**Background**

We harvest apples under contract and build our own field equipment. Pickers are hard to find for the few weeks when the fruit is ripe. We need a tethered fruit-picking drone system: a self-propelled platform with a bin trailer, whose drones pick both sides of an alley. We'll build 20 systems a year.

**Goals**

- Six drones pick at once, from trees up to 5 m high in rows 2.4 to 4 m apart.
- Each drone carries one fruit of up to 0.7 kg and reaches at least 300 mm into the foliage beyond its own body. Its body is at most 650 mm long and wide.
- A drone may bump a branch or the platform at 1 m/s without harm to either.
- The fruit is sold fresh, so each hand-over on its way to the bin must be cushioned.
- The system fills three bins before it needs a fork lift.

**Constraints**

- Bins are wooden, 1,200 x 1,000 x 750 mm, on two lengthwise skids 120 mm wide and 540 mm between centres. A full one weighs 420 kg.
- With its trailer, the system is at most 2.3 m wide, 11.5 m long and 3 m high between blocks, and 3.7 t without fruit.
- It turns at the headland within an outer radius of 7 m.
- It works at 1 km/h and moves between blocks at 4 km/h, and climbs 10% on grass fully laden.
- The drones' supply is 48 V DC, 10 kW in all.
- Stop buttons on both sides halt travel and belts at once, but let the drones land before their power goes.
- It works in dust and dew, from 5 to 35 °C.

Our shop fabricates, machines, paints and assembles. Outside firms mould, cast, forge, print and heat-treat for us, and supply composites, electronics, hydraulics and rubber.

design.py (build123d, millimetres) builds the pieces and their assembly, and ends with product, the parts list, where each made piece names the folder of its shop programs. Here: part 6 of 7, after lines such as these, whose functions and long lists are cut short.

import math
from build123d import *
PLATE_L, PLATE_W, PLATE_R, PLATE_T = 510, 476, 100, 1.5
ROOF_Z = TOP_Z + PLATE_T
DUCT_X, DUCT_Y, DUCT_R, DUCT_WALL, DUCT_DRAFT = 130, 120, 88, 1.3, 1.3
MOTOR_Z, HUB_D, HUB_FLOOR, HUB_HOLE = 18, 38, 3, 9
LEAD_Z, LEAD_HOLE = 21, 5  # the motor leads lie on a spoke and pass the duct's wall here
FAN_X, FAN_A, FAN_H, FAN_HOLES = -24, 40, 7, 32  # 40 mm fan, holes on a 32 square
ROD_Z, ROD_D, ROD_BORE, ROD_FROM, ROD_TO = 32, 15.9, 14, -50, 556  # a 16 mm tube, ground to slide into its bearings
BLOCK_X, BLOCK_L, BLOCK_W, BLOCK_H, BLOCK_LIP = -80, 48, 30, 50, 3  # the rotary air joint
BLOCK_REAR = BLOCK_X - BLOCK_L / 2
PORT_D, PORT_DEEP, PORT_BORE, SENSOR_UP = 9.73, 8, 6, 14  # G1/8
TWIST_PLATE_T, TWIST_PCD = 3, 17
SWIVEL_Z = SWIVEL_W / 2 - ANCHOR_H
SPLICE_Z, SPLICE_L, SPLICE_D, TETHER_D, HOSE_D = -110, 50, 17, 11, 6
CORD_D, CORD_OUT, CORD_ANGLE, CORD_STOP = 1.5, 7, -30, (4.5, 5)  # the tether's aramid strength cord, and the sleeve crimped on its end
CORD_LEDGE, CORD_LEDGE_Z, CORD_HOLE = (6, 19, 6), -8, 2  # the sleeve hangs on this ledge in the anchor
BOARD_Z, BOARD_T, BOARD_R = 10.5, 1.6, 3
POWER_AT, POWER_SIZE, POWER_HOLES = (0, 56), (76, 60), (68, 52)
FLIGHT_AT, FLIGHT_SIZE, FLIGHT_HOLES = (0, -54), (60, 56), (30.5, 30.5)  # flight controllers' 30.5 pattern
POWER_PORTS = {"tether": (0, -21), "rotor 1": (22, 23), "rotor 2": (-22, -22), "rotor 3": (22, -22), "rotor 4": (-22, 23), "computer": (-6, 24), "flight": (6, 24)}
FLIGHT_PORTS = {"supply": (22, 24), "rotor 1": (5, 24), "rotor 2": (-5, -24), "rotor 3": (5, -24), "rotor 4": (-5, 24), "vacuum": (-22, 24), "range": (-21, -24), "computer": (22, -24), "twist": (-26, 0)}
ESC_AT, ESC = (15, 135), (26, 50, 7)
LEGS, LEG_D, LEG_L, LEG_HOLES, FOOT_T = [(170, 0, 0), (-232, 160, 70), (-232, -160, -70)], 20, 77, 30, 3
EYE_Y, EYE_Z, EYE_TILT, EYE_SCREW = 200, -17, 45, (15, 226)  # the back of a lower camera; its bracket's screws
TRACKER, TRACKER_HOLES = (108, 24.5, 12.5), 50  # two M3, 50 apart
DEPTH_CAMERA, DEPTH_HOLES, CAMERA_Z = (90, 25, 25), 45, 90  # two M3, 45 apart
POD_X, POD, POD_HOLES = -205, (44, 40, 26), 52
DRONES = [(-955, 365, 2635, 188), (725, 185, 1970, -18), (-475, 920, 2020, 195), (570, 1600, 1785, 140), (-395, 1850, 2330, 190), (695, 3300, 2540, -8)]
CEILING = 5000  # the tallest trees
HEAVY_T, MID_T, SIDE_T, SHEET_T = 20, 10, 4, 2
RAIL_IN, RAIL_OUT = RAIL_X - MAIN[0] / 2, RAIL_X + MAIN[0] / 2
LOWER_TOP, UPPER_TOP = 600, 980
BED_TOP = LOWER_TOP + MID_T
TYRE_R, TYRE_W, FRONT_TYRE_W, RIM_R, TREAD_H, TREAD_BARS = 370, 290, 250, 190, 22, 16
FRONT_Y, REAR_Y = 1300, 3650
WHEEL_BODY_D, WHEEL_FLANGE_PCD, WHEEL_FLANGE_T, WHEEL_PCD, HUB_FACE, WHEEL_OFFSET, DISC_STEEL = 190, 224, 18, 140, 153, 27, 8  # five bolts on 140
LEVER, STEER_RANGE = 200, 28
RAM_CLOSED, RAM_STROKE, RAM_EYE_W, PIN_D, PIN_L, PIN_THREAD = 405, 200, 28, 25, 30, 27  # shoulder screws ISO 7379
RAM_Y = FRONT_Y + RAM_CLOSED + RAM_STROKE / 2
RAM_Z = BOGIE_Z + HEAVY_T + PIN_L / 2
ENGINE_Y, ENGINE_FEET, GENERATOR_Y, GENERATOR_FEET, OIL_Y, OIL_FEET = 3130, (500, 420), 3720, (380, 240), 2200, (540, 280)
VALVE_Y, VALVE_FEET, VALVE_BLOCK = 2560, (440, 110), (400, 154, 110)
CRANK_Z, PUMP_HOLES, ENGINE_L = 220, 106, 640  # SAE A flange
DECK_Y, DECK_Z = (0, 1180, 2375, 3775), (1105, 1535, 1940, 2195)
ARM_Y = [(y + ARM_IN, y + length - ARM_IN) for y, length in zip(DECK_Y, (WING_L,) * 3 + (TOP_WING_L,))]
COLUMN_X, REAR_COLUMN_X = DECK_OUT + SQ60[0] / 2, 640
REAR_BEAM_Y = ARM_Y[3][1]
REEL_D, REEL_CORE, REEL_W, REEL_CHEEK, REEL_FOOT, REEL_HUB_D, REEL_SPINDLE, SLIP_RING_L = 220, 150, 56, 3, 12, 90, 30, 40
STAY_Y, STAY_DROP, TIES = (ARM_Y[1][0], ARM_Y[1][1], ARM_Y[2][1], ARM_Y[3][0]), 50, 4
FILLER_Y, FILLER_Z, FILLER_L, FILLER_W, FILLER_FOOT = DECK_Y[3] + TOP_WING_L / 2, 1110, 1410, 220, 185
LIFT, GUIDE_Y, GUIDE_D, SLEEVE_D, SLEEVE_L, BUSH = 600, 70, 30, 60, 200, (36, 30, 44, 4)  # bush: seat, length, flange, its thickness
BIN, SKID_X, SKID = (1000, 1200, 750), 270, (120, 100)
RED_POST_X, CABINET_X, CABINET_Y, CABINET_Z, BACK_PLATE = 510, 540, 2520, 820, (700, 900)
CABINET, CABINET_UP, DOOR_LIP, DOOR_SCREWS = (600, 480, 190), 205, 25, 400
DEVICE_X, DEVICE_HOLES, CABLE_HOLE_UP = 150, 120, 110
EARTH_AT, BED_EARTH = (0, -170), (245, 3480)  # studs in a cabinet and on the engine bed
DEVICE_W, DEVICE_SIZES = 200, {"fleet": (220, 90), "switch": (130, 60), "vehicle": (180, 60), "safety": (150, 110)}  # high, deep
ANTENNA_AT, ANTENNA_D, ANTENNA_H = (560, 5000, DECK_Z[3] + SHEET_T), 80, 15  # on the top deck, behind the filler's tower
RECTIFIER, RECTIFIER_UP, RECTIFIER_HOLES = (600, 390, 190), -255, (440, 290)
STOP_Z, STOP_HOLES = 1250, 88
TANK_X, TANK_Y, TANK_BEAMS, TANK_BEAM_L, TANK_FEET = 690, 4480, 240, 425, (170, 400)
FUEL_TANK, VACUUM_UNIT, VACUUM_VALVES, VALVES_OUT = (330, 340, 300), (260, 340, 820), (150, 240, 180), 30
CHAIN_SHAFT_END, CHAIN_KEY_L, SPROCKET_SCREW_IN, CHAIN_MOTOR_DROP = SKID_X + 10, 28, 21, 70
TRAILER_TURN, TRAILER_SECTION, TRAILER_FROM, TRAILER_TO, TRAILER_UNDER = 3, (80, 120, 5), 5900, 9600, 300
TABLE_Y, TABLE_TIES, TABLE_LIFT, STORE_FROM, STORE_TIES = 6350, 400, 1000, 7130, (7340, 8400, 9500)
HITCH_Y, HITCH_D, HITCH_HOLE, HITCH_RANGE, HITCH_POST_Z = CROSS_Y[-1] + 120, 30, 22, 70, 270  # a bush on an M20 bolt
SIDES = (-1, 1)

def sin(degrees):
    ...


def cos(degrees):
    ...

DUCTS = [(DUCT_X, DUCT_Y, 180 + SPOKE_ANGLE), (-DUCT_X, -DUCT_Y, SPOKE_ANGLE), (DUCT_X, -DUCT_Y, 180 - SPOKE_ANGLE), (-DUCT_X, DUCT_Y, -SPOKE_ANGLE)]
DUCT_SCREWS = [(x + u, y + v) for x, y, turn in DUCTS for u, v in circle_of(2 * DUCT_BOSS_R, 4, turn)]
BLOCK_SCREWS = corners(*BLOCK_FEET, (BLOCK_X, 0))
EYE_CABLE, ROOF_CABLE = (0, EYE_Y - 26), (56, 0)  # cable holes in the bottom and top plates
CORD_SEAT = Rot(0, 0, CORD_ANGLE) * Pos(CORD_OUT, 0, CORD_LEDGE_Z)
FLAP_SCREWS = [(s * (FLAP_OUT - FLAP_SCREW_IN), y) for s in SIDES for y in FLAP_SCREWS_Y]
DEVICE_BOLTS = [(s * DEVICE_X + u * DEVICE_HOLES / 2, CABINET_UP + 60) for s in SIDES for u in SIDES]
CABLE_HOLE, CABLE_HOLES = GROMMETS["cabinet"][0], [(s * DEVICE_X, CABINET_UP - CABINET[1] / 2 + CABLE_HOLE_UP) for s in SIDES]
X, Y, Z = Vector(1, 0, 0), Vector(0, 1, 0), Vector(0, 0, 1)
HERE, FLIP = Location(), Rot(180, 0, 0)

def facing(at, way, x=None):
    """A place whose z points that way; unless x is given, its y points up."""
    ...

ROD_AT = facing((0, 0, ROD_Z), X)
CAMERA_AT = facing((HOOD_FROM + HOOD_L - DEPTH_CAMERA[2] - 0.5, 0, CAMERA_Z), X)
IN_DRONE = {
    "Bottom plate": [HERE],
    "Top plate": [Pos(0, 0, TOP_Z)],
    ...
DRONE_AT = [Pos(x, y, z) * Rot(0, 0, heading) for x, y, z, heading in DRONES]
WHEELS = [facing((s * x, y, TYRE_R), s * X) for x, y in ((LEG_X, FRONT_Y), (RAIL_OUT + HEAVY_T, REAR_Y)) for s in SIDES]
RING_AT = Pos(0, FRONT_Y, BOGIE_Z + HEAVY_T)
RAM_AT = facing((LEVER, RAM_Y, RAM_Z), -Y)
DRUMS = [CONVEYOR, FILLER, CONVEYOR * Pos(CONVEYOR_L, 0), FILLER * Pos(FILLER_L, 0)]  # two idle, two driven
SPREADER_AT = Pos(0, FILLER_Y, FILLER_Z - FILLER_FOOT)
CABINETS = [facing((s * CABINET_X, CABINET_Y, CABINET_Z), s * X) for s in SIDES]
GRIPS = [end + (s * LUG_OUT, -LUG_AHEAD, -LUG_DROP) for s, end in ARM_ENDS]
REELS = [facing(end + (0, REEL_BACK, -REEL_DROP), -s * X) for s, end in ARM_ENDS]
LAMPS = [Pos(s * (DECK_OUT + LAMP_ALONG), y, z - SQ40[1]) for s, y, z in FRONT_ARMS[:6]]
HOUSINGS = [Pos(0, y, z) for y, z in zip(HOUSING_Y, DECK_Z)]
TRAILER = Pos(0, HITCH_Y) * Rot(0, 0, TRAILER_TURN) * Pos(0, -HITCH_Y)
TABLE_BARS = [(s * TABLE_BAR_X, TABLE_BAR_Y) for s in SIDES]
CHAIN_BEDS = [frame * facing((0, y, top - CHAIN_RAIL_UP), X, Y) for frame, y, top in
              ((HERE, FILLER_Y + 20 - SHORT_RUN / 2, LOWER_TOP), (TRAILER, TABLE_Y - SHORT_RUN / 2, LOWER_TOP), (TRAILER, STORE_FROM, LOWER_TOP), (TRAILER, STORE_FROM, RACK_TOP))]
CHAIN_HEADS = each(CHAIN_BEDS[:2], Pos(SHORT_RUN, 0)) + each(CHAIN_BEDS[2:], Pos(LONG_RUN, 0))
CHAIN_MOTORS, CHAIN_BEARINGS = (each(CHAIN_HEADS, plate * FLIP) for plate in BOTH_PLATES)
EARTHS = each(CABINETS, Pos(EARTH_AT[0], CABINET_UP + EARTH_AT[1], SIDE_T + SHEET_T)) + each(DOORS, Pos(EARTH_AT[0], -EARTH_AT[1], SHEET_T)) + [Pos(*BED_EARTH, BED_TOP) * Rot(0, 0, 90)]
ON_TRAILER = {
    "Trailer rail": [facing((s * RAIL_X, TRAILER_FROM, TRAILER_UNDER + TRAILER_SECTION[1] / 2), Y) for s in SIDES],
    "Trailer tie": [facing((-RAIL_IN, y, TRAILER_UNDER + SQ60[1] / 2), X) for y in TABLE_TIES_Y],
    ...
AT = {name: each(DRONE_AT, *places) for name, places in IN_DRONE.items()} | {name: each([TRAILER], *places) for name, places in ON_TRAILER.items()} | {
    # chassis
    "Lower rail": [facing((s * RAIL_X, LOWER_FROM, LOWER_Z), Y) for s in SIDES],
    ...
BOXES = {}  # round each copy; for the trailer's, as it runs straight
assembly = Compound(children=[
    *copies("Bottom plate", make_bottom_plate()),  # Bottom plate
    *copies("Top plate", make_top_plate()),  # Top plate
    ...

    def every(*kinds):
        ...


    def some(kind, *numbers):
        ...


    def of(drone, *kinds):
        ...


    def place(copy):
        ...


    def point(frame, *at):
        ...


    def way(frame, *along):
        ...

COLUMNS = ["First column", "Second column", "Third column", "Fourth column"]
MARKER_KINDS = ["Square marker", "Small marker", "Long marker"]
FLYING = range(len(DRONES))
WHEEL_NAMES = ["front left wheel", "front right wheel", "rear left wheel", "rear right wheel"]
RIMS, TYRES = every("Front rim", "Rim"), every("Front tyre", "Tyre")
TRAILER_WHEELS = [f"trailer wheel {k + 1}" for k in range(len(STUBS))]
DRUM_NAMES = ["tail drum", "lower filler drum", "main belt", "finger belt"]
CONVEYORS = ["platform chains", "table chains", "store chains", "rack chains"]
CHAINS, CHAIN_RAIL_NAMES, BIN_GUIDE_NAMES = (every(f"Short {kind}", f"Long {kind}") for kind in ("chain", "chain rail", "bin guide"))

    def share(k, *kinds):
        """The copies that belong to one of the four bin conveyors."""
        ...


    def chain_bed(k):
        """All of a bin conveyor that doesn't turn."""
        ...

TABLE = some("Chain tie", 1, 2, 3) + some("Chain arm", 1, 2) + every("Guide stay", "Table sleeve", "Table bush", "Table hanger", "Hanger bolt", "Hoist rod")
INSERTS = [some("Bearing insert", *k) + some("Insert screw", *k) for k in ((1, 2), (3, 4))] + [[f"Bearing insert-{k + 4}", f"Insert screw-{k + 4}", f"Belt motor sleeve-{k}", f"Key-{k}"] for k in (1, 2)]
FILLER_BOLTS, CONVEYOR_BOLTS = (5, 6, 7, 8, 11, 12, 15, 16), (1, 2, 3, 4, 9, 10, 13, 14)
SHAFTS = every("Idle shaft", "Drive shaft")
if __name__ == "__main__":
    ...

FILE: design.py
    bodies = {
        "frame": ["Lower rail-1"],
        "bogie": every("Bogie plate", "Bogie leg", "Bogie web", "Slewing inner ring", "Inner ring bolt") + some("Wheel motor", 1, 2) + every("Wheel motor bolt")[:8] + ["Shoulder screw-1"],
        "steering barrel": ["Steering barrel-1"], "steering rod": ["Steering rod-1"],
        "filler": every("Filler cheek", "Filler hood", "Filler foot", "Jack lug", "Jack screw", "Jack nut", "Filler bracket", "Bracket bolt", "Bracket nut", "Bar bolt", "Guide bar", "Lift rod", "Spreader motor", "Spreader bolt", "Finger belt")
                  + some("Belt tie", 5, 6) + some("Bearing housing", 3, 4, 6) + ["Belt motor-2"] + some("Bearing bolt", *FILLER_BOLTS) + some("Bearing nut", *FILLER_BOLTS),
        "spreader": every("Spreader shaft", "Spreader hub", "Spreader backing", "Spreader disc", "Spreader pad", "Spreader set screw"),
        "trailer": [name for name in every(*ON_TRAILER) if name not in TABLE + every("Trailer rim", "Trailer tyre")] + chain_bed(2) + chain_bed(3),
        "lift table": TABLE + chain_bed(1),
        "full bin": ["Bin-1"], "empty bin": ["Bin-2"],
    }

    def hinge(name, parent, frame, moves=None, **more):
        return {"name": name, "type": "hinge", "on": parent, "moves": moves or name, "at": point(frame, 0, 0, 0), "axis": way(frame, 0, 0, 1), **more}

    ACROSS, BACK = Vector(way(TRAILER, 1, 0, 0)), Vector(way(TRAILER, 0, 1, 0))
    LOCKS = [s * HITCH_RANGE - TRAILER_TURN for s in SIDES]
    joints = [
        hinge("steering", "frame", RING_AT, "bogie", range=[-STEER_RANGE, STEER_RANGE]),
        hinge("ram swing", "frame", Pos(LEVER, RAM_Y, RAM_Z), "steering barrel"),
        {"name": "ram", "type": "slide", "on": "steering barrel", "moves": "steering rod", "at": point(RAM_AT, 0, 0, 0), "axis": [0, -1, 0], "range": [-RAM_STROKE / 2, RAM_STROKE / 2]},
        {"name": "filler lift", "type": "slide", "on": "frame", "moves": "filler", "at": [0, FILLER_Y - GUIDE_Y, DECK_Z[3] - SLEEVE_L / 2], "axis": [0, 0, 1], "range": [0, LIFT]},
        hinge("spreader", "filler", SPREADER_AT),
        # The eye lies loose on its bush: it turns to the stops, and rolls and pitches some 6 degrees with the ground, so that all three axles carry.
        {"name": "hitch", "type": "ball", "on": "frame", "moves": "trailer", "at": [0, HITCH_Y, TRAILER_UNDER + HEAVY_T / 2], "axis": [0, 0, 1], "slack": True, "range": {"turn": LOCKS}},
        {"name": "table lift", "type": "slide", "on": "trailer", "moves": "lift table", "at": point(TRAILER, *TABLE_BARS[0], LOWER_TOP - SLEEVE_L / 2), "axis": [0, 0, 1], "range": [0, TABLE_LIFT]},
        # To change bins, the filler rises and the chains carry the full one over the table into the store. Then the table fetches an empty one from the rack, and hands it forward.
        {"name": "full bin out", "type": "slide", "on": "frame", "moves": "full bin", "at": point(AT["Bin"][0], 0, 0, 0), "axis": [0, 1, 0], "range": [0, STORE_FROM + BIN[1] / 2 - FILLER_Y], "comes_out": True, "lifts_off": True,
         "after": {"filler lift": LIFT, "hitch.turn": -TRAILER_TURN}},
        {"name": "empty bin in", "type": "slide", "on": "trailer", "moves": "empty bin", "at": point(AT["Bin"][1], 0, 0, 0), "axis": list(-BACK), "range": [0, STORE_FROM + BIN[1] / 2 - TABLE_Y], "loose": True,
         "after": {"table lift": TABLE_LIFT}},
    ]
    drives = [
        {"joint": "steering", "by": ["Steering barrel-1", "Steering rod-1"], "rated": 1500, "peak": 1750, "speed": 20},  # 60 bar on the rod's side; its relief opens at 70
        {"joint": "filler lift", "by": ["Lift barrel-1", "Lift rod-1"], "rated": 2000, "peak": 2500, "speed": 50, "brake": True},  # with its twin on the other side, piped in parallel, at 8 and 10 bar; the brake is their load-holding valves
        {"joint": "spreader", "by": ["Spreader motor-1", "Spreader shaft-1"], "rated": 15, "peak": 25, "speed": 240},  # when fruit drags on the disc its pressure rises, and the filler lifts
        {"joint": "main belt", "by": ["Belt motor-1", "Belt motor sleeve-1"], "rated": 40, "peak": 60, "speed": 220},  # 0.2 m/s
        {"joint": "finger belt", "by": ["Belt motor-2", "Belt motor sleeve-2"], "rated": 40, "peak": 60, "speed": 220},
        {"joint": "table lift", "by": ["Hoist barrel-1", "Hoist rod-1"], "rated": 3800, "peak": 4600, "speed": 260, "brake": True},  # with its twin on the other side, piped in parallel, at 25 and 30 bar; the brake is their load-holding valves
    ]
    for k, name in enumerate(WHEEL_NAMES):
        bodies[name] = [f"Wheel hub-{k + 1}", RIMS[k], TYRES[k]] + every("Wheel bolt")[5 * k:5 * k + 5]
        joints.append(hinge(name, "bogie" if k < 2 else "frame", place(TYRES[k])))
        drives.append({"joint": name, "by": [f"Wheel motor-{k + 1}", f"Wheel hub-{k + 1}"], "rated": 900, "peak": 1400, "speed": 200, "brake": True})  # 160 and 250 bar; 54 l/min give 4.6 km/h
    for k, name in enumerate(TRAILER_WHEELS):
        bodies[name] = [f"Trailer rim-{k + 1}", f"Trailer tyre-{k + 1}"]
        joints.append(hinge(name, "trailer", facing(AT["Trailer tyre"][k].position, ACROSS)))
    for k, name in enumerate(DRUM_NAMES):
        bodies[name] = [f"Drum shell-{k + 1}", *some("Drum disc", 2 * k + 1, 2 * k + 2), SHAFTS[k], *INSERTS[k]]
        joints.append(hinge(name, "filler" if k % 2 else "frame", DRUMS[k]))
    chain_couples = []
    for k, (name, carrier) in enumerate(zip(CONVEYORS, ("frame", "lift table", "trailer", "trailer"))):
        bodies[name] = share(k, "Chain shaft", "Chain key", "Sprocket", "Sprocket screw", "Chain motor sleeve", "Chain bearing insert", "Chain insert screw")
        joints.append(hinge(name, carrier, CHAIN_HEADS[k]))
        drives.append({"joint": name, "by": share(k, "Chain motor", "Chain motor sleeve"), "rated": 130, "peak": 200, "speed": 480, "brake": True})
        for side, idler, sprocket, loop in zip(("left", "right"), share(k, "Idler"), share(k, "Sprocket"), CHAINS[2 * k:]):
            bodies[f"{name} {side} idler"] = [idler]
            joints.append(hinge(f"{name} {side} idler", carrier, Location(place(idler).position, CHAIN_BEDS[k].orientation)))
            chain_couples.append({"follows": f"{name} {side} idler", "drive": name, "between": [idler, sprocket], "belt": loop})

    # A drone flies freely on its tether, and its rotors alone carry and steer it: there is no winch, arm or cord above it.
    # Its six freedoms are told as joints along the tether: "swing" about the fairlead under the deck moves it level, "climb" moves it plumb
    # (negative is up), and "attitude" rolls, pitches and yaws it about its anchor; the "load" that holds them is the rotors' thrust
    TURNING = ("Twist shaft", "Spindle", "Spindle set screw", "O ring", "Bearing inner ring", "Rod", "Cup adapter", "Cup nipple", "Cup")
    SPINNING, HANGING = ("Motor bell", "Left propeller", "Right propeller", "Propeller nut"), ("Anchor ball",)
    CLEAR_HEIGHT, ATTITUDE = 3200, 30
    ALLEY = 1350  # beside the decks a drone can come down to the ground

    def swing(d, mm):
        """The angle about its fairlead that moves a drone so far."""
        return round(math.degrees(math.asin(mm / (CEILING - GRIPS[d].Z))), 1)

    def sinks(d, tilt, lean=0):
        """What such a swing lowers it by, which its climb makes up for."""
        reach = Vector(*DRONES[d][:2], CEILING) - GRIPS[d]
        return reach.Z * (1 - cos(tilt) * cos(lean)) + reach.X * sin(tilt) + reach.Y * sin(lean)

    for d, frame in enumerate(DRONE_AT):
        name, (x, y, z, _) = f"drone {d + 1}", DRONES[d]
        clear = {f"{name} climb": z - CLEAR_HEIGHT}
        out = swing(d, SIDES[d % 2] * ALLEY - x)
        landed = math.floor(z - LEG_L - sinks(d, out))
        bodies[f"{name} grip"] = [f"Deck ball-{d + 1}"]
        bodies[f"{name} tether"] = of(d, *HANGING)
        bodies[name] = of(d, *[kind for kind in IN_DRONE if kind not in TURNING + SPINNING + HANGING])
        bodies[f"{name} rod"] = of(d, *TURNING) + ["Apple-2"] * (d == 3)
        joints += [
            {"name": f"{name} swing", "type": "ball", "on": "frame", "moves": f"{name} grip", "at": list(GRIPS[d]), "axis": [0, 0, 1], "slack": True},
            {"name": f"{name} climb", "type": "cord", "on": f"{name} grip", "moves": f"{name} tether", "at": [x, y, CEILING], "axis": [0, 0, 1], "range": [z - CEILING, landed], "after": {f"{name} swing.tilt": out}, "holds_by": "load"},
            {"name": f"{name} attitude", "type": "ball", "on": f"{name} tether", "moves": name, "at": point(frame, 0, 0, SWIVEL_Z), "axis": [0, 0, 1], "range": {"tilt": [-ATTITUDE, ATTITUDE], "lean": [-ATTITUDE, ATTITUDE], "turn": [-180, 180]}, "after": clear, "holds_by": "load"},
            hinge(f"{name} twist", name, frame * ROD_AT, f"{name} rod", range=[-180, 180]),
        ]
        drives.append({"joint": f"{name} twist", "by": of(d, "Twist motor", "Twist shaft"), "rated": 0.6, "peak": 1, "speed": 360})  # the seals take 0.3 N m of it
        for k, parts in enumerate(zip(of(d, "Motor bell"), of(d, "Left propeller", "Right propeller"), of(d, "Propeller nut"))):
            bodies[f"{name} rotor {k + 1}"] = list(parts)
            joints.append(hinge(f"{name} rotor {k + 1}", name, place(parts[0])))
            drives.append({"joint": f"{name} rotor {k + 1}", "by": [of(d, "Motor stator")[k], parts[0]], "rated": 0.22, "peak": 0.3, "speed": 129000})  # 25 N at 21,500 r/min; the heaviest fruit, with the tether's weight and pull, asks 22 N of each front rotor

    # ------------------------------------------------------------ order of assembly
    def put(names, toward, travel, **more):
        return [{"put": list(names), "from": [round(v, 5) for v in toward], "travel": travel, **more}]

    def first(*names):
        return [{"put": list(names)}]

    def outward(names, travel, across=X, sense=1):
        """Copies on the left come from the left, those on the right from the right."""
        left = lambda name: BOXES[name].center().X < 0
        return [step for s in SIDES for step in put([n for n in names if left(n) == (s < 0)], sense * s * across, travel) if step["put"]]

    def axial(names, travel, sense=1):
        """Each copy comes along its own z, as a screw does."""
        ways = {}
        for name in names:
            ways.setdefault(tuple(way(place(name), 0, 0, sense)), []).append(name)
        return [step for toward, batch in ways.items() for step in put(batch, toward, travel)]

    def sidelong(names, travel, *onward):
        """In a tight place each is first brought in front of its seat."""
        return [{"put": [name], "path": [way(place(name), 0, 0, travel), *map(list, onward)]} for name in names]

    def singly(names, travel):
        return [step for name in names for step in axial([name], travel)]

    def pairs(kind_a, kind_b, travel, sense=1):
        """The two parts of a bought unit, along their z."""
        return [step for a, b in zip(kind_a, kind_b) for step in put([a, b], way(place(a), 0, 0, sense), travel)]

    def group(name, steps, toward, travel, **more):
        return [{"group": name, "steps": steps}] + put([f"@{name}"], toward, travel, **more)

    def drone_steps(d):
        my, frame, tag = lambda *kinds: of(d, *kinds), DRONE_AT[d], f"drone {d + 1}"
        ahead, left = Vector(way(frame, 1, 0, 0)), Vector(way(frame, 0, 1, 0))
        outer, inner, lens = my("Bearing outer ring"), my("Bearing inner ring"), my("Camera screw")
        gear = first(*my("Twist plate")) + put(my("Twist motor", "Twist shaft"), -ahead, 20) + put(my("Twist motor screw"), ahead, 10)
        gear += group(f"{tag} spindle", first(*my("Spindle")) + [{"put": my("O ring"), "in_place": "opened"}], ahead, 15) + put(my("Spindle set screw"), left, 8)
        twist = first(*my("Swivel block")) + put([outer[0], inner[0]], -ahead, 55) + group(f"{tag} gear", gear, -ahead, 90) + put(my("Twist plate screw"), -ahead, 12) + put(my("Vacuum sensor"), left, 10)
        steps = first(*my("Bottom plate")) + put(my("Floor grommet"), Z, 8) + put(my("Spacer", "Board tray", "Motor controller"), Z, 20) + put(my("Plate screw")[:-len(BLOCK_SCREWS)], -Z, 12)
        steps += group(f"{tag} anchor", first(*my("Tether anchor")) + put(my("Anchor socket", "Anchor ball"), -Z, 25), -Z, 20) + put(my("Anchor screw"), -Z, 16) + put(my("Cord stop"), Z, 20)
        steps += put(my("Power board", "Flight board"), Z, 20) + put(my("Board screw"), Z, 12)
        steps += group(f"{tag} twist drive", twist, Z, 60) + put(my("Plate screw")[-len(BLOCK_SCREWS):] + my("Hose fitting"), -Z, 12)
        steps += group(f"{tag} collar", first(*my("Collar")) + put([outer[1], inner[1]], -ahead, 10), Z, 20) + put(my("Duct screw")[len(DUCT_SCREWS):], -Z, 12)
        for k in range(2):
            eye = first(my("Camera bracket")[k]) + pairs(my("Tracking camera")[k:k + 1], my("Tracking window")[k:k + 1], 20) + axial(lens[2 + 2 * k:4 + 2 * k], 8)
            steps += group(f"{tag} eye {k + 1}", eye, -Z, 20)
        steps += group(f"{tag} pod", first(*my("Sensor pod")) + put(my("Range finder"), Z, 30), -Z, 20) + put(my("Leg"), -Z, 20) + put(my("Foot screw"), -Z, 14) + put(my("Foot nut"), Z, 10)
        steps += put(my("Bumper"), Z, 70)
        cowl = first(*my("Cowl")) + put(my("Fan"), -Z, 30) + put(my("Fan screw"), Z, 10)
        roof = first(*my("Top plate")) + put(my("Roof grommet"), Z, 8) + put(my("Computer"), Z, 20) + put(my("Computer screw"), -Z, 10) + group(f"{tag} cowl", cowl, Z, 30) + put(my("Cowl screw"), -Z, 12)
        for k, duct in enumerate(my("Duct")):
            fan = first(duct) + put([my("Motor stator")[k], my("Motor bell")[k]], Z, 60) + put(my("Motor screw")[4 * k:4 * k + 4], -Z, 25)
            steps += group(f"{tag} duct {k + 1}", fan + put([my("Left propeller", "Right propeller")[k]], Z, 30) + put([my("Propeller nut")[k]], Z, 20), Z, 100)
        steps += put(my("Duct screw")[:len(DUCT_SCREWS)], -Z, 12) + group(f"{tag} roof", roof, Z, 30) + put(my("Roof screw"), Z, 12) + put(my("Net"), Z, 40) + put(my("Net rim", "Net disc"), Z, 40)
        steps += group(f"{tag} hood", first(*my("Camera hood")) + put(my("Depth camera", "Depth window"), ahead, 30) + axial(lens[:2], 8), Z, 40) + put(my("Rim screw", "Disc screw"), Z, 55)
        steps += put(my("Rod"), ahead, 350) + put(my("Cup adapter"), ahead, 30) + put(my("Cup nipple", "Cup"), ahead, 20)
        return group(tag, steps, Z, 500)

    def drum_steps(k, frame):
        discs = some("Drum disc", 2 * k + 1, 2 * k + 2)
        steps = first(SHAFTS[k]) + put(discs[:1], -X, 120) + put([f"Drum shell-{k + 1}"], X, 560) + put(discs[1:], X, 100) + (put([f"Key-{k - 1}"], way(frame, 1, 0, 0), 15) if k > 1 else [])
        return group(DRUM_NAMES[k] + " drum", steps, way(frame, 0, -1, 0), 250)

    def chain_frame(k):
        """Its rails come from above, with their end plates welded on."""
        across = Vector(way(CHAIN_BEDS[k], 0, 0, 1))
        return put(CHAIN_RAIL_NAMES[2 * k:2 * k + 2], Z, 80) + outward(share(k, "Drive plate", "Idler plate"), 30, across, -1)

    def chain_steps(k):
        along, across, keys, sprockets = Vector(way(CHAIN_BEDS[k], 1, 0, 0)), Vector(way(CHAIN_BEDS[k], 0, 0, 1)), share(k, "Chain key"), share(k, "Sprocket")
        drive = first(*share(k, "Chain shaft")) + put(keys[1:2], along, 15) + put(share(k, "Chain motor", "Chain motor sleeve"), -across, 240)
        drive += put(share(k, "Chain bearing housing", "Chain bearing insert"), across, 95) + axial(share(k, "Chain insert screw"), 10) + put(keys[::2], along, 15) + axial(sprockets, 50) + axial(share(k, "Sprocket screw"), 30)
        steps = group(f"drive of the {CONVEYORS[k]}", drive, Z, 160) + sidelong(share(k, "Chain bolt"), 30, 150 * Z)
        steps += [{"put": list(unit), "path": [list(along * -30), [0, 0, 110]]} for unit in zip(share(k, "Idler stud"), share(k, "Idler"))] + axial(share(k, "Idler nut"), 25)
        return steps + [{"put": [name], "in_place": "threaded"} for name in CHAINS[2 * k:2 * k + 2]]

    order = first("Lower rail-1") + put(every("Cross member")[:-1], X, 50) + put(["Lower rail-2"], X, 50) + put(every("Rear beam"), Y, 50) + put(every("Hitch post"), -Z, 50) + put(every("Clevis plate"), Y, 50)
    order += put(every("Engine bed", "Chassis post"), Z, 50) + put(every("Front stop"), Y, 20) + outward(every("Axle plate", "Tank beam"), 50) + put(every("Tank plate", "Upper rail") + BIN_GUIDE_NAMES[:2] + ["Earth stud-5"], Z, 100) + chain_frame(0)
    order += put(every("Cross member")[-1:], Z, 100) + put(every("Slew plate", "Ram pad"), -Z, 50) + put(every("Ram boss"), -Z, 50)
    order += outward(every("Short outrigger", "Long outrigger", "Mudguard"), 50) + outward(every("Cabinet post", "Mudguard skirt"), 50) + outward(every("Back plate"), 50) + outward(every("Cabinet"), 50) + axial(some("Earth stud", 1, 2) + every("Strap stud"), 20)
    order += put(every(*COLUMNS, "Rear column"), Z, 50)
    conveyor = first("Conveyor side-1") + put(every("Belt tie")[:TIES] + every("Slider bed", "Chute", "Tail board"), X, 50) + put(["Conveyor side-2"], X, 50) + outward(every("Tension lug", "Conveyor stay"), 50)
    order += group("conveyor frame", conveyor, Z, 1400)
    order += put(every("Deck arm"), Z, 50) + put(every("Deck rail", "Top rail", "Wing ledge"), Z, 50) + outward(every("Reel plate", "Guide sleeve", "Lift plate"), 50) + put(every("Tether lug"), -Y, 80) + outward(every("Deck cheek"), 5, sense=-1)
    order += put(every("Shelf post"), -Y, 50) + put(every("Deck tie"), Z, 50) + put(every("Shelf brace"), Y - Z, 50) + put(["Shelf bar-1", "Front strip-1"], -Y, 60)
    order += put(every("Shelf spar"), -Y, 50) + put(["Shelf bar-2"], -Y, 50) + put(every("Bow spar"), -Y, 50) + put(every("Shelf bow"), -Y, 350)
    # running gear, cabinets and power
    bogie = first("Bogie plate-1") + put(every("Bogie leg"), -Z, 50) + put(every("Bogie web"), -Z, 600)
    order += put(every("Slewing outer ring", "Slewing inner ring"), -Z, 100) + put(every("Outer ring bolt"), -Z, 70) + group("bogie", bogie, -Z, 100) + put(every("Inner ring bolt"), -Z, 50)
    order += put(every("Steering barrel", "Steering rod"), X, 400) + put(["Shoulder screw-2"], -Z, 60) + [{"put": ["Shoulder screw-1"], "path": [[0, 0, 100], [0, -250, 0], [0, 0, -700]]}]
    order += pairs(every("Wheel motor"), every("Wheel hub"), 120) + axial(every("Wheel motor bolt"), 50)
    order += [step for k in range(4) for step in put([RIMS[k], TYRES[k]], way(WHEELS[k], 0, 0, 1), 400)] + axial(every("Wheel bolt"), 50)
    earthing = lambda *numbers: [step for kind in ("Earth lug", "Earth washer", "Earth nut") for step in axial(some(kind, *numbers), 20)]
    order += axial(every("Cabinet grommet"), 15) + earthing(1, 2) + outward(every("Safety unit", "Vehicle controller", "Fleet computer", "Network switch"), 220)
    for k, s in enumerate(SIDES, 1):
        order += group(f"door {k}", first(f"Cabinet door-{k}") + axial([f"Earth stud-{k + 2}", f"Door seal-{k}"], 30) + earthing(k + 2), s * X, 40)
    order += axial(every("Door screw"), 20) + outward(every("Rectifier", "Rectifier handle"), 220) + axial(every("Cabinet bolt"), 25)
    order += outward(every("Cabinet strap", "Rectifier strap"), 220) + axial(every("Strap nut"), 20)
    order += [{"group": "power pack", "steps": first("Engine-1") + put(every("Pump"), -Y, 50) + axial(every("Pump bolt"), 40)}]
    order += [{"put": [name], "path": [[0, 0, 30], [0, 3600, 0]]} for name in ("Oil tank-1", "Valve block-1", "@power pack", "Generator-1")] + earthing(5)
    order += put(every("Fuel tank", "Vacuum unit"), Z, 50) + singly(every("Bed bolt", "Tank bolt"), 30) + put(every("Vacuum valves"), Z, 20) + put(every("Island bolt"), Z, 25)
    # belts and bin filler
    order += axial(some("Bearing bolt", *CONVEYOR_BOLTS), 45) + drum_steps(0, DRUMS[0]) + drum_steps(2, DRUMS[2])
    tower = first("Filler cheek-1") + put(some("Belt tie", 5, 6) + every("Filler foot"), X, 50) + put(["Filler cheek-2"], X, 50) + put(every("Filler hood"), Z, 80) + outward(every("Jack lug"), 20)
    order += put(some("Guide bush", 1, 2), Z, 40) + put(some("Guide bush", 3, 4), -Z, 40) + put(every("Guide bar"), Z, 850) + pairs(every("Lift barrel"), every("Lift rod"), 80, -1) + put(every("Lift bolt"), Z, 35)
    order += group("filler frame", tower, Z, 1500) + outward(every("Filler bracket"), 150) + axial(every("Bracket bolt"), 40) + axial(every("Bar bolt"), 40)
    order += [{"put": [name], "path": [way(place(name), 0, 0, 25), [0, math.copysign(150, BOXES[name].center().Y - FILLER_Y), 0]]} for name in every("Bracket nut")]
    order += put(every("Spreader motor", "Spreader shaft"), -Z, 50) + put(every("Spreader bolt"), Z, 30)
    order += group("spreader", first("Spreader backing-1") + put(every("Spreader hub", "Spreader disc"), Z, 40) + put(every("Spreader pad"), Z, 50), -Z, 50) + axial(every("Spreader set screw"), 20)
    order += axial(some("Bearing bolt", *FILLER_BOLTS), 45) + drum_steps(1, DRUMS[1]) + drum_steps(3, DRUMS[3])
    order += pairs(every("Bearing housing", "Belt motor"), every("Bearing insert", "Belt motor sleeve"), 45) + singly(every("Bearing nut"), 22) + axial(every("Insert screw"), 10)
    order += [{"put": [name], "in_place": "threaded"} for name in every("Main belt", "Finger belt")] + axial(every("Tension nut", "Jack nut"), 20) + axial(every("Tension screw", "Jack screw"), 70) + put(every("Chute pad"), Z, 100)
    order += [{"group": "nose", "steps": first("Nose guard-1") + put(every("Guard bar"), -Y, 50)}, {"put": ["@nose"], "path": [[0, -200, 0], [0, 0, -650]]}] + axial(every("Nose bolt"), 25)
    # decks
    flap_frames = ["Short flap frame-1", "Flap frame-1", "Flap frame-2", "Short flap frame-2"]
    for k in range(len(HOUSINGS)):
        one = lambda kind: [f"{kind}-{k + 1}"]
        steps = first(*one("Housing nose")) + put(some("Housing side", 2 * k + 1, 2 * k + 2), -Z, 50) + put([flap_frames[k], *one("Hoop")], Z, 160) + put(one("Hoop bar"), -Y, 30)
        steps += put(some("Flap", 2 * k + 1, 2 * k + 2), -Z, 150) + put(some("Flap clamp", 2 * k + 1, 2 * k + 2), -Z, 150) + put(every("Flap screw")[len(FLAP_SCREWS) * k:][:len(FLAP_SCREWS)], Z, 20)
        order += [{"group": f"housing {k + 1}", "steps": steps}, {"put": [f"@housing {k + 1}"], "path": [[0, 0, 10], [0, -600, 0], [0, 0, 400]] if k < 3 else [[0, 0, 400]]}]
    order += put(every("Housing screw"), Z, 25) + put(every("Wing", "Top wing", "Middle plate"), Z, 60) + put(every("Deck screw"), Z, 25) + singly(every(*MARKER_KINDS, "Large marker", "Shelf marker", "Antenna"), 20)
    order += outward(every("Front panel", "Rear panel"), 40) + axial(every("Panel screw"), 15)
    order += put(every("Work lamp"), -Z, 20) + put(every("Lamp screw"), -Z, 20) + pairs(every("Stop station"), every("Stop button"), 30) + axial(every("Station screw"), 25) + axial(every("Bar cap"), 110)
    order += [step for d in FLYING for step in put([f"Deck socket-{d + 1}", f"Deck ball-{d + 1}"], -Z, 40)]
    order += [step for d in FLYING for step in put([f"Reel hub-{d + 1}", f"Reel drum-{d + 1}"], Y, 170)] + axial(every("Reel bolt"), 25)
    # trailer, bins and drones
    table = first("Chain tie-3") + chain_frame(1) + put(some("Chain tie", 1, 2), Z, 80) + outward(some("Chain arm", 1, 2) + every("Guide stay"), 20, ACROSS) + put(BIN_GUIDE_NAMES[2:4], Z, 20)
    table += put(every("Table sleeve", "Table hanger"), BACK, 20) + axial(every("Table bush"), 40) + put(every("Table bar"), -Z, 220) + chain_steps(1)
    trailer = first("Trailer beam-1") + put(every("Drawbar"), -BACK, 20) + put(every("Trailer rail", "Drawbar eye", "Valve plate"), Z, 50) + put(every("Trailer tie"), Z, 130) + put(["Trailer beam-2", *every("Axle beam")], -Z, 50)
    trailer += outward(every("Stub plate", "Guard stay"), 20, ACROSS) + put(every("Trailer guard", "Guard hoop", "Gantry post", "Stand"), Z, 300) + chain_frame(2) + put(every("Gantry head"), Z, 50)
    trailer += outward(every("Gantry side"), 80, ACROSS) + put(every("Hoist pad"), -Z, 20) + outward(every("Bar lug"), 20, ACROSS, -1) + put(every("Chain arm")[2:], Z, 80) + chain_frame(3) + put(every("Chain tie")[3:], Z, 80)
    trailer += put(BIN_GUIDE_NAMES[4:], Z, 20) + put(every("Bin stop"), BACK, 10)
    trailer += [step for k, at in enumerate(AT["Trailer stub"]) for step in put([f"{kind}-{k + 1}" for kind in ("Trailer stub", "Trailer rim", "Trailer tyre")], way(at, 0, 0, 1), 300)] + axial(every("Stub bolt"), 40)
    trailer += sidelong(every("Bin valves"), 300, -800 * BACK) + put(every("Valve bolt"), Z, 30) + chain_steps(2) + chain_steps(3) + group("lift table", table, -BACK, 1300) + axial(every("Table bar bolt"), 35)
    trailer += [step for k in (1, 2) for step in put([f"Hoist barrel-{k}", f"Hoist rod-{k}"], BACK, 100)] + axial(every("Hoist bolt", "Hanger bolt"), 40)
    # At the headland a fork lift takes the full bins over the stops at the trailer's rear, and loads empty ones
    raised = {name: [0, 0, LIFT] for body in ("filler", "spreader", "lower filler drum", "finger belt") for name in bodies[body]}
    order += chain_steps(0) + [{"put": ["Bin-1"], "path": [[0, 1600, 0]], "aside": raised}]
    order += group("trailer", trailer + [{"put": ["Bin-2"], "path": [[0, 0, 60], list(BACK * 2700)]}] + put(every("Hitch bush"), Z, 40), BACK, 1600) + sidelong(every("Hitch bolt"), 95, 250 * Y, 1200 * X) + put(every("Hitch nut"), -Z, 40)
    order += [step for d in FLYING for step in drone_steps(d)] + put(["Apple-1"], Z, 80) + put(["Apple-2"], way(DRONE_AT[3], 1, 0, 0), 50)

    # ------------------------------------------------------------ cables and hoses
    # Rails: 400 V 3~ 17 A from the alternator through the safety unit's contactor to both rectifiers and the vacuum pump;
    #   48 V from each rectifier and its buffer battery, through its two DC contactors and a slow 50 A fuse, on 4 mm2 silicone cores to each tether; 24 V 20 A from the rectifiers to both cabinets; 12 V from the engine's own battery.
    #   Earth: the alternator's star point is strapped to the chassis, to which the cabinets are welded; each door has its lead, each 400 V cable its core.
    #   In a drone: 48 V through the power board's XT60 plug and a pair of 30 A fuses (55 A at full thrust) to four speed controllers (20 A each),
    #   12 V 3 A from its converter to the computer, its fan and the flight board, and 5 V and 3.3 V from the flight board's regulators.
    # Rotors: flight board -> signal lead -> speed controller -> three-phase lead. Twist motor and encoder: the flight board's H-bridge and counter, by two leads.
    # Range finder and vacuum sensor: the flight board's inputs. Three cameras: the computer's USB. Computer: Ethernet in the tether, to the switch.
    # Wheels, brakes, steering, belts, spreader and lift: twin hoses from the valve block, whose solenoids the vehicle controller drives, as it does the lamps
    #   and the vacuum valves. It reads the four wheels' speed sensors and the position sensors of the steering and the left lift cylinder, each by its own lead.
    # Bins: the platform's chains have a section of that block too. Another feeds the trailer's block over the hitch, whose four sections work the table's two cylinders
    #   and the other three conveyors; one lead from the vehicle controller drives its solenoids, and reads the table's position sensor through it.
    # Satellites and the operator's tablet: antenna on the top deck -> coaxial lead -> fleet computer.
    # Tethers: rectifier and vacuum valve -> feed -> the reel's slip rings and air joint -> tether.
    # Vacuum: pump -> filter -> a drone's own valve -> hose in its tether -> swivel block -> spindle -> rod -> cup. The valve vents it to drop the fruit.
    # Stop buttons: two channels each to the safety unit, which drops the valves at once, and its contactor and the rectifiers' DC contactors once the drones have landed.
    BLACK, RED, GREY, EARTH = "black rubber", "#c8242b plastic", "#55595e plastic", "#8fb82a plastic"

    def cable(d, finish, *runs, at=HERE, bend=4):
        """A run is a body and the corners on it; each corner is rounded to bend diameters (or a fourth number of its own), as far as its legs allow."""
        held = [(body, (at * Pos(*p[:3])).position) for body, *points in runs for p in points]
        radii = [d * (*p, bend)[3] for _, *points in runs for p in points]
        legs = [b - a for (_, a), (_, b) in zip(held, held[1:])]
        room = [leg.length * (0.95 if k in (0, len(legs) - 1) else 0.49) for k, leg in enumerate(legs)]
        through = [(*held[0], legs[0])]
        for k, (body, p) in enumerate(held[1:-1]):
            back = min(room[k], room[k + 1], radii[k + 1] * math.tan(math.radians(legs[k].get_angle(legs[k + 1]) / 2)))
            through += [(body, p - legs[k].normalized() * back, legs[k]), (body, p + legs[k + 1].normalized() * back, legs[k + 1])]
        through.append((*held[-1], legs[-1]))
        return [{"d": d, "finish": finish, "through": [[body, [round(v, 1) for v in p], [round(v, 4) for v in leg.normalized()]] for body, p, leg in through]}]

    def twin(d, *runs, apart=(1, 1, 1)):
        """Feed and return hose, side by side."""
        points = [Vector(*p) for _, *run in runs for p in run]
        ends = {0: (points[1] - points[0]).normalized(), len(points) - 1: (points[-1] - points[-2]).normalized()}
        hoses = []
        for s in SIDES:
            shift = Vector(*apart) * s * 0.4 * d
            moved = iter(p + shift - (ends[k] * shift.dot(ends[k]) if k in ends else Vector()) for k, p in enumerate(points))
            hoses += cable(d, BLACK, *[(body, *[tuple(next(moved)) for _ in run]) for body, *run in runs])
        return hoses

    def drone_wiring(d):
        body, frame, pads, esc_top, module = f"drone {d + 1}", DRONE_AT[d], BOARD_Z + BOARD_T, PLATE_T + ESC[2], ROOF_Z + 9.5
        lead = lambda size, finish, *points, turn=0: cable(size, finish, (body, *points), at=frame * Rot(0, 0, turn))
        power = lambda port, z: (POWER_AT[0] + POWER_PORTS[port][0], POWER_AT[1] + POWER_PORTS[port][1], z)
        flight = lambda port, z: (FLIGHT_AT[0] + FLIGHT_PORTS[port][0], FLIGHT_AT[1] + FLIGHT_PORTS[port][1], z)
        to_computer = lambda x, y, z=55: [(x, y, z), (x, y, module), (math.copysign(35, x), y, module)]
        inside, hole, plug = SPLICE_Z, ROOF_CABLE[0], power("tether", 0)[1]
        wires = cable(HOSE_D, "clear", (body, (-4.5, 0, inside), (-4.5, 0, SPLICE_Z + 20), (BLOCK_X, 0, -45), (BLOCK_X, 0, -1)), at=frame, bend=6)
        wires += lead(SPLICE_D, "#2a3f5c rubber", (0, 0, SPLICE_Z), (0, 0, SPLICE_Z - SPLICE_L))
        wires += lead(CORD_D, "#d9d2b0 plastic", point(CORD_SEAT, 0, 0, inside - CORD_LEDGE_Z), point(CORD_SEAT, 0, 0, CORD_STOP[1]))  # the strength cord takes the tether's pull, so that plugs and hose carry none
        for s, colour in zip(SIDES, (RED, BLACK)):
            wires += lead(4, colour, (1, 4.5 * s, inside), (1, 4.5 * s, SPLICE_Z + 15), (2.6 * s, 2, -65), (2.6 * s, 2, 8), (3.6 * s, 11, 21), (3.6 * s, 11, 47), (3.6 * s, plug, 47), (3.6 * s, plug, pads))
        wires += lead(3, GREY, (5, 0, inside), (5, 0, SPLICE_Z + 15), (0, -3.5, -65), (0, -3.5, 14), (hole, -24, 22), *to_computer(hole, 5, 52))
        for k, (x, y, turn) in enumerate(DUCTS):
            u, v, port = math.copysign(1, x), math.copysign(1, y), f"rotor {k + 1}"
            near, far, spoke = v * (ESC_AT[1] - 21), v * (ESC_AT[1] + 21), lambda r, z=LEAD_Z: (x + r * cos(turn), y + r * sin(turn), z)
            wires += lead(4, RED, power(port, pads), power(port, 45), (u * 20, near, 45), (u * 20, near, esc_top))
            wires += lead(1.5, GREY, flight(port, pads), flight(port, 51), (u * 10, near, 51), (u * 10, near, esc_top))
            wires += lead(4, BLACK, spoke(16, MOTOR_Z + 2.2), spoke(30, MOTOR_Z + 2.2), spoke(50), spoke(DUCT_R + 18), (u * 30, v * 100, 34), (u * 20, far, 34), (u * 20, far, esc_top))
        wires += lead(3, RED, power("computer", pads), power("computer", 57), *to_computer(-hole, -4, 57))
        wires += lead(3, RED, power("flight", pads), power("flight", 57), flight("supply", 57), flight("supply", pads))
        wires += lead(2.5, GREY, flight("computer", pads), flight("computer", 57), *to_computer(hole + 6, 0, 57))
        for s, colour in zip(SIDES, (GREY, RED)):  # the twist motor's encoder lead and its two-core supply
            x, y, _ = flight("twist", 0)
            wires += lead(2.5, colour, (x, y + 3 * s, pads), (x, y + 3 * s, 36 + 2 * s), (-60, -22, 36 + 2 * s), (-184, -22, ROD_Z + 2 * s), (-184, 0, ROD_Z + 2 * s), (BLOCK_REAR - TWIST_PLATE_T - 62, 0, ROD_Z + 2 * s))
        for s, colour in zip(SIDES, (GREY, RED)):  # the range finder's signal pair and supply pair
            x, y, _ = flight("range", 0)
            wires += lead(2, colour, (x + 2 * s, y, pads), (x + 2 * s, y, 28), (-70, -23, 14 + s), (-180, -23, 14 + s), (POD_X, 1.2 * s, 14 + s), (POD_X, 1.2 * s, 16 - POD[2]))
        wires += lead(2, GREY, flight("vacuum", pads), flight("vacuum", 47), (-40, 20, 47), (-55, 38, PLATE_T + SENSOR_UP), (BLOCK_X, 38, PLATE_T + SENSOR_UP), (BLOCK_X, BLOCK_W / 2 + 15, PLATE_T + SENSOR_UP))
        socket = (EYE_Y + 4.5, EYE_Z - 4.5)
        for turn in (0, 180):
            wires += lead(3, BLACK, (TRACKER[0] / 2, *socket), (75, *socket), (75, EYE_CABLE[1], socket[1]), (*EYE_CABLE, socket[1]), (*EYE_CABLE, 57), (-25, 70, 57), *to_computer(-hole, 4 + turn / 180, 57), turn=turn)
        wires += lead(3, BLACK, (35, 12, module), (55, 12, module), (75, 0, ROOF_Z + 4), (200, 0, ROOF_Z + 4), (225, 0, CAMERA_Z - 10), (CAMERA_AT.position.X, 0, CAMERA_Z - 10))
        for y, colour in ((-12, RED), (-10, BLACK)):
            wires += lead(1.5, colour, (-35, y, module), (-52, y, module), (-52, y, ROOF_Z + 22), (FAN_X - FAN_A / 2, y, ROOF_Z + 22))
        return wires

    def tether(d):
        """From the drone down through its fairlead, and onto the drum of its reel in two layers."""
        (x, y, z, _), grip, s = DRONES[d], GRIPS[d], SIDES[d % 2]
        boot, radius, first_turn = z + SPLICE_Z - SPLICE_L, (REEL_CORE + TETHER_D) / 2 + 0.5, REEL_FOOT + REEL_CHEEK + TETHER_D / 2 + 2
        wound = []
        for k in range(8 * REEL_TURNS + 1):
            turns, angle = k / 8, -90 + 45 * k
            r, along = radius + TETHER_D * min(1, max(0, REEL_TURNS - 3 - turns)), first_turn + (TETHER_D + 0.5) * min(3, turns, REEL_TURNS - turns)
            wound.append(["frame", point(REELS[d], -s * r * cos(angle), r * sin(angle), along), way(REELS[d], s * sin(angle), cos(angle), 0)])
        onto, ease = Vector(*wound[0][1]), min(0.3 * (boot - grip.Z), 100)
        [free] = cable(TETHER_D, BLACK, (f"drone {d + 1}", (x, y, boot), (x, y, boot - ease, 30)), ("frame", (grip.X, grip.Y, grip.Z + 50 + ease, 20), (grip.X, grip.Y, grip.Z + 15)))
        [lead] = cable(TETHER_D, BLACK, ("frame", (grip.X, grip.Y, grip.Z - 15), (grip.X, grip.Y, grip.Z - 45), (onto.X, grip.Y + 30, onto.Z, 8), tuple(onto)))
        return [free | {"through": free["through"] + lead["through"][:-1] + wound}]

    REEL_TURNS, LANE_Z, PLUG_Z, PLUG_L = 7, UPPER_TOP - 12, 635, 55  # the feeds are tied along the upper rails
    RECTIFIER_REAR = CABINET_Y + RECTIFIER[0] / 2
    VALVES_IN, VALVES_Z = TANK_X + VALVES_OUT - VACUUM_VALVES[0] / 2, BED_TOP + VACUUM_UNIT[2] + 60
    cables = []
    for d in FLYING:
        s, deck = SIDES[d % 2], d // 2
        hub, plug, lane = point(REELS[d], 0, 0, REEL_FOOT + REEL_W + SLIP_RING_L), s * (570 + 35 * deck), s * (RAIL_OUT + 12 + 13 * deck)
        _, y, z = hub
        behind_plate = [(lane, 2230, LANE_Z), (s * (500 + 15 * deck), 2330, LANE_Z), (s * (500 + 15 * deck), 2900 - 25 * deck, LANE_Z), (plug, 2990, 850)]
        tied = [[(s * 480, y, z), (lane, 850, LANE_Z), *behind_plate], [(s * 440, y, z), (s * 440, y + 80, 1100), (lane, y + 300, LANE_Z), *behind_plate], [(s * 500, y, z), (s * 500, 2800, 1450), (plug, 2990, 1200)]][deck]
        cables += drone_wiring(d) + tether(d) + cable(TETHER_D, BLACK, ("frame", hub, *tied, (plug, 2990, PLUG_Z), (plug, RECTIFIER_REAR, PLUG_Z)))
        cables += cable(SPLICE_D, GREY, ("frame", (plug, RECTIFIER_REAR, PLUG_Z), (plug, RECTIFIER_REAR + PLUG_L, PLUG_Z)))
        valve, drop, join, over = TANK_Y - 50 + 20 * d, 3995 + 9 * d, RECTIFIER_REAR + 35, UPPER_TOP + 12
        cables += cable(HOSE_D, "clear", ("frame", (VALVES_IN, valve, VALVES_Z + 9 * d), (530, valve, VALVES_Z + 9 * d), (530, drop, 1400 + 9 * d), (530, drop, over), *[(plug, drop, over)] * (s < 0),
                                          (plug + s * 16, 3900, over), (plug + s * 16, 2960, over), (plug, join, 900), (plug, join, PLUG_Z)))

    def cabinet_entry(s, y, u, v, high):
        """From the underside of a device, out through the hole in the back plate. u and v place it in that hole."""
        z = CABINET_Z + CABLE_HOLES[0][1] + v
        return [(s * (CABINET_X + 45), y + u, CABINET_Z + DEVICE_BOLTS[0][1] - high / 2), (s * (CABINET_X + 45), y + u, z), (s * (CABINET_X - 75 - 1.5 * v), y + u, z)]

    def to_rectifier(s, x, z):
        return [(s * 470, RECTIFIER_REAR + 110, z), (s * x, RECTIFIER_REAR + 110, z), (s * x, RECTIFIER_REAR, z)]

    def dropped(points, z):
        return points + [(*points[-1][:2], z)]

    FRONT_HOLE, REAR_HOLE, CROSSING = CABINET_Y - DEVICE_X, CABINET_Y + DEVICE_X, 2440
    safety = lambda u, v: cabinet_entry(-1, FRONT_HOLE, u, v, DEVICE_SIZES["safety"][0])
    vehicle = lambda u, v: cabinet_entry(-1, REAR_HOLE, u, v, DEVICE_SIZES["vehicle"][0])
    switch = lambda u, v: cabinet_entry(1, FRONT_HOLE, u, v, DEVICE_SIZES["switch"][0])
    fleet = lambda u, v: cabinet_entry(1, REAR_HOLE, u, v, DEVICE_SIZES["fleet"][0])
    fixed = lambda d, finish, *points: cable(d, finish, ("frame", *points))
    across = lambda z: [(-420, CROSSING, z), (420, CROSSING, z)]
    cables += fixed(13, BLACK, *dropped(safety(0, 14), 1040), (-440, GENERATOR_Y + 60, 1040), (-110, GENERATOR_Y + 60, 1040))
    cables += fixed(11, BLACK, *dropped(safety(-12, 0), 712), *to_rectifier(-1, 588, 712))
    cables += fixed(11, BLACK, *dropped(safety(12, 0), 800), *across(775), *to_rectifier(1, 588, 712))
    for s in SIDES:  # four cores from the safety unit's timed contacts to the coils of each rectifier's DC contactors
        cables += fixed(5, GREY, *dropped(safety(21 * s, -7), 730), *across(730) * (s > 0), *to_rectifier(s, 640, 730))
    cables += fixed(9, BLACK, *dropped(safety(0, -2), 815), *across(795), (450, 2560, 1010), (450, 3850, 1010), (450, 3950, 900), (TANK_X - 60, 4080, 900), (TANK_X - 60, TANK_Y - VACUUM_UNIT[1] / 2, 900))
    cables += fixed(8, RED, *dropped(vehicle(0, -14), 670), *to_rectifier(-1, 680, 670)) + fixed(8, RED, *dropped(fleet(0, -14), 670), *to_rectifier(1, 680, 670))
    cables += fixed(6, GREY, *dropped(switch(-10, -10), 690), *to_rectifier(1, 715, 690)) + fixed(6, GREY, *dropped(switch(0, -14), 755), *across(755)[::-1], *to_rectifier(-1, 715, 690))
    cables += fixed(6, GREY, *dropped(switch(10, -10), 740), *across(740)[::-1], *dropped(vehicle(-12, -8), 740)[::-1])
    for s in SIDES:  # 24 V and signals between the two devices of a cabinet
        cables += fixed(8, GREY, *[(s * (CABINET_X + 30), CABINET_Y + u * (DEVICE_X - DEVICE_W / 2), CABINET_Z + DEVICE_BOLTS[0][1]) for u in SIDES])
    cables += fixed(10, GREY, *dropped(vehicle(12, -6), 800), (-110, REAR_HOLE + 12, 800), (-110, VALVE_Y, 800), (-110, VALVE_Y, BED_TOP + VALVE_BLOCK[2]))
    cables += fixed(7, GREY, *dropped(vehicle(0, 0), 830), (-420, 2880, 830), (-150, 2880, 830))  # the engine's governor and stop solenoid
    cables += cable(5, GREY, ("frame", *dropped(vehicle(-12, 4), 835), (-270, 2480, 835), (-270, 1900, 835), (60, 1860, RAM_Z)), ("steering barrel", (100, RAM_Y - 80, RAM_Z), (LEVER - 30, RAM_Y - 80, RAM_Z)))
    for s in SIDES:
        left, station = s < 0, STOP_Z - 34
        over = [] if left else across(812)
        cables += fixed(6, GREY, *dropped(safety(8 * s - 4, -15), 825), *over, (s * 460, 2300, 825), (s * 460, 2125, 825), (s * (RED_POST_X + 25), 2125, 900), (s * (RED_POST_X + 25), 2125, station))
        cables += fixed(6, GREY, *dropped(safety(15 * s, 13), 455), (s * 285, 2600, 455), (s * 285, 4090, 455), (s * 392, 4120, 455), (s * 392, 4170, 500),
                        (s * 392, REAR_BEAM_Y - 50, 500), (s * 700, REAR_BEAM_Y - 50, 500), (s * 700, REAR_BEAM_Y + 55, 560), (s * (REAR_COLUMN_X + 25), REAR_BEAM_Y + 55, 680), (s * (REAR_COLUMN_X + 25), REAR_BEAM_Y + 55, station))
        for k, lamp in enumerate(at.position for at in LAMPS if s * at.position.X > 0):
            back, rise = (lamp.X, lamp.Y + 100, lamp.Z - 104), 1000 + 10 * k
            feed = dropped(vehicle(8 * k - 8, 13 + 4 * s), rise) if left else [*dropped(vehicle(8 * k - 8, 17), 1100), (-430, CROSSING + 10 * k, 1100), (430, CROSSING + 10 * k, 1100)]
            cables += fixed(5, BLACK, *feed, *([(s * 410, lamp.Y + 100 + 300 * (k == 0), rise + 20)] if k < 2 else [(s * 400, REAR_HOLE, 1150)]), (s * 410, back[1], back[2]), back, (lamp.X, lamp.Y + 42, back[2]))
        # the wheels' speed sensors
        cables += fixed(5, GREY, *dropped(vehicle(4 * s, -6), 445), (s * 230, 2760, 445), (s * 230, REAR_Y, TYRE_R + 50), (s * (RAIL_OUT + HEAVY_T - 88), REAR_Y, TYRE_R + 50))
        cables += cable(5, GREY, ("frame", *dropped(vehicle(6 * s, 6), 850), (-262 + 4 * s, 2480, 850), (-262 + 4 * s, 1900, 850), (-60 + 4 * s, 1600, 900), (-20 + 4 * s, FRONT_Y + 28, 900), (4 * s, FRONT_Y + 28, 800)),
                        ("bogie", (4 * s, FRONT_Y + 28, 700), (s * 40, FRONT_Y + 45, 590), (s * 40, FRONT_Y + 45, TYRE_R + 80)))
    cables += fixed(7, GREY, *dropped(vehicle(14, 8), 1110), (-420, CROSSING + 40, 1110), (430, CROSSING + 40, 1110), (430, 3950, 1110), (430, 3950, VALVES_Z - 30), (545, TANK_Y - 80, VALVES_Z - 30), (VALVES_IN, TANK_Y - 80, VALVES_Z - 30))  # the vacuum valves
    cables += fixed(5, GREY, *dropped(vehicle(-14, -2), 1110), (-385, 2800, 1110), (-385, ARM_Y[3][0] + 60, 1110), (-385, ARM_Y[3][0] + 60, 1480), (-410, FILLER_Y + GUIDE_Y, 1480), (-COLUMN_X - 25, FILLER_Y + GUIDE_Y, 1480))  # the lift's sensor
    by_antenna = lambda dx, dy, dz: tuple(Vector(ANTENNA_AT) + (dx, dy, dz))
    cables += fixed(6, BLACK, *dropped(fleet(14, -6), 1140), (480, ARM_Y[3][0] + 60, 1140), (480, ARM_Y[3][0] + 60, DECK_Z[3] - 70),
                    by_antenna(-120, -130, -70), by_antenna(-120, -130, 5), by_antenna(-120, 0, 5), by_antenna(-ANTENNA_D / 2, 0, 5))  # the antenna's lead comes up through the top wing's notch
    lug = lambda k, out: tuple(point(EARTHS[k], out, 0, 3.8))
    for k in range(len(CABINETS)):
        cables += fixed(3.5, EARTH, lug(k, 14), lug(k, 90), point(EARTHS[k], 200, -40, CABINET[2] / 2), lug(k + 2, 90), lug(k + 2, 14))
    cables += fixed(3.5, EARTH, lug(4, 14), lug(4, 60), (BED_EARTH[0], GENERATOR_Y + 60, 1040), (110, GENERATOR_Y + 60, 1040))
    cables += fixed(10, BLACK, (-600, TANK_Y - FUEL_TANK[1] / 2, 850), (-600, 4020, 850), (-490, 3900, 850), (-490, 3700, 1010), (-400, 3300, 1010), (-150, 3300, 1010))  # diesel

    # oil
    END, PORT_Z, TOP = VALVE_BLOCK[0] / 2, BED_TOP + 65, BED_TOP + VALVE_BLOCK[2]
    cables += fixed(28, BLACK, (0, OIL_Y + 200, BED_TOP + CRANK_Z), (0, ENGINE_Y - ENGINE_L / 2 - 340, BED_TOP + CRANK_Z))
    cables += fixed(18, BLACK, (150, VALVE_Y - VALVE_BLOCK[1] / 2, PORT_Z), (150, OIL_Y + 200, PORT_Z))
    for s in SIDES:
        cables += fixed(18, BLACK, (s * 39, VALVE_Y - 40, BED_TOP + CRANK_Z), (s * 150, VALVE_Y - 40, BED_TOP + CRANK_Z), (s * 150, VALVE_Y - 40, TOP))
        cables += twin(14, ("frame", (s * 60, VALVE_Y + VALVE_BLOCK[1] / 2, PORT_Z), (s * 60, 2840, PORT_Z), (s * 60, 2840, 440), (s * 200, REAR_Y, TYRE_R), (s * (RAIL_OUT + HEAVY_T - 88), REAR_Y, TYRE_R)))
        cables += twin(14, ("frame", (s * END, VALVE_Y - 58, PORT_Z), (s * 268, VALVE_Y - 58, PORT_Z), (s * 268, 1920, PORT_Z), (s * 18, 1850, 720), (s * 18, 1600, 915), (s * 18, FRONT_Y, 915)),
                       ("bogie", (s * 18, FRONT_Y, 700), (s * 62, FRONT_Y, 590), (s * 62, FRONT_Y, TYRE_R + WHEEL_BODY_D / 2)), apart=(0.6, 1.3, 1.3))
    for k, along in enumerate((55, RAM_CLOSED - 114)):
        x, z = 262 + 16 * k, PORT_Z + 30
        cables += cable(11, BLACK, ("frame", (END, VALVE_Y + 20 * k, z), (x, VALVE_Y + 20 * k, z), (x, 1930, z), (320, 1880, RAM_Z - 20 * k)), ("steering barrel", (320, RAM_Y - along, RAM_Z), (LEVER + 40, RAM_Y - along, RAM_Z)))

    def to_the_rear(k, port=-20):
        x, y, z = -405 - 27 * k, VALVE_Y + port + 34 * k, 1075
        return [(-END, y, PORT_Z), (x, y, PORT_Z), (x, y, z), (x, ARM_Y[3][0] + 60, z), (x, ARM_Y[3][0] + 60, 1900 + 20 * k)]

    HEAD, FILLER_TOP = DRUMS[2].position, DRUMS[3].position
    cables += twin(11, ("frame", *to_the_rear(0), (-370, HEAD.Y, 1900), (-370, HEAD.Y, HEAD.Z - 40)))
    cables += twin(11, ("frame", *to_the_rear(1), (-432, FILLER_Y - 170, 1920), (-432, FILLER_Y - 170, 1420)), ("filler", (-388, FILLER_Y, 1420), (-388, FILLER_Y, FILLER_TOP.Z - 40)))
    cables += twin(11, ("frame", *to_the_rear(2), (-480, FILLER_Y + GUIDE_Y, 1940), (-COLUMN_X - 25, FILLER_Y + GUIDE_Y, 1940)))
    behind_filler = lambda s: [(s * COLUMN_X, FILLER_Y + GUIDE_Y + 25, 1940), (s * COLUMN_X, FILLER_Y + 230, 1940)]
    cables += twin(11, ("frame", *behind_filler(-1), *behind_filler(1)[::-1]), apart=(0, 0, 1.5))  # from one lift cylinder to the other
    on_the_right = [(-x, y, z) for x, y, z in to_the_rear(0, 55)]
    cables += twin(9, ("frame", *on_the_right, (432, FILLER_Y - 310, 1900), (432, FILLER_Y - 310, 1420)),
                   ("filler", (388, FILLER_Y - 135, 1420), (388, FILLER_Y - 135, 2300), (240, FILLER_Y - 135, 2300), (240, FILLER_Y - 135, 905), (240, FILLER_Y, 905), (30, FILLER_Y, 905)), apart=(1.3, 1.3, 0))  # the spreader; side by side under the filler's foot, over the apples on the disc

    # bin handling
    def towed(*points):
        return [tuple(point(TRAILER, *p)) for p in points]

    def motor_port(k, back=0):
        return tuple(point(CHAIN_MOTORS[k], -31 - back, -CHAIN_MOTOR_DROP, 130))

    def under_bed(x, z):
        return [(x, VALVE_Y + VALVE_BLOCK[1] / 2, PORT_Z), (x, 2860, PORT_Z), (x, 2860, z), (x, 3500, z)]
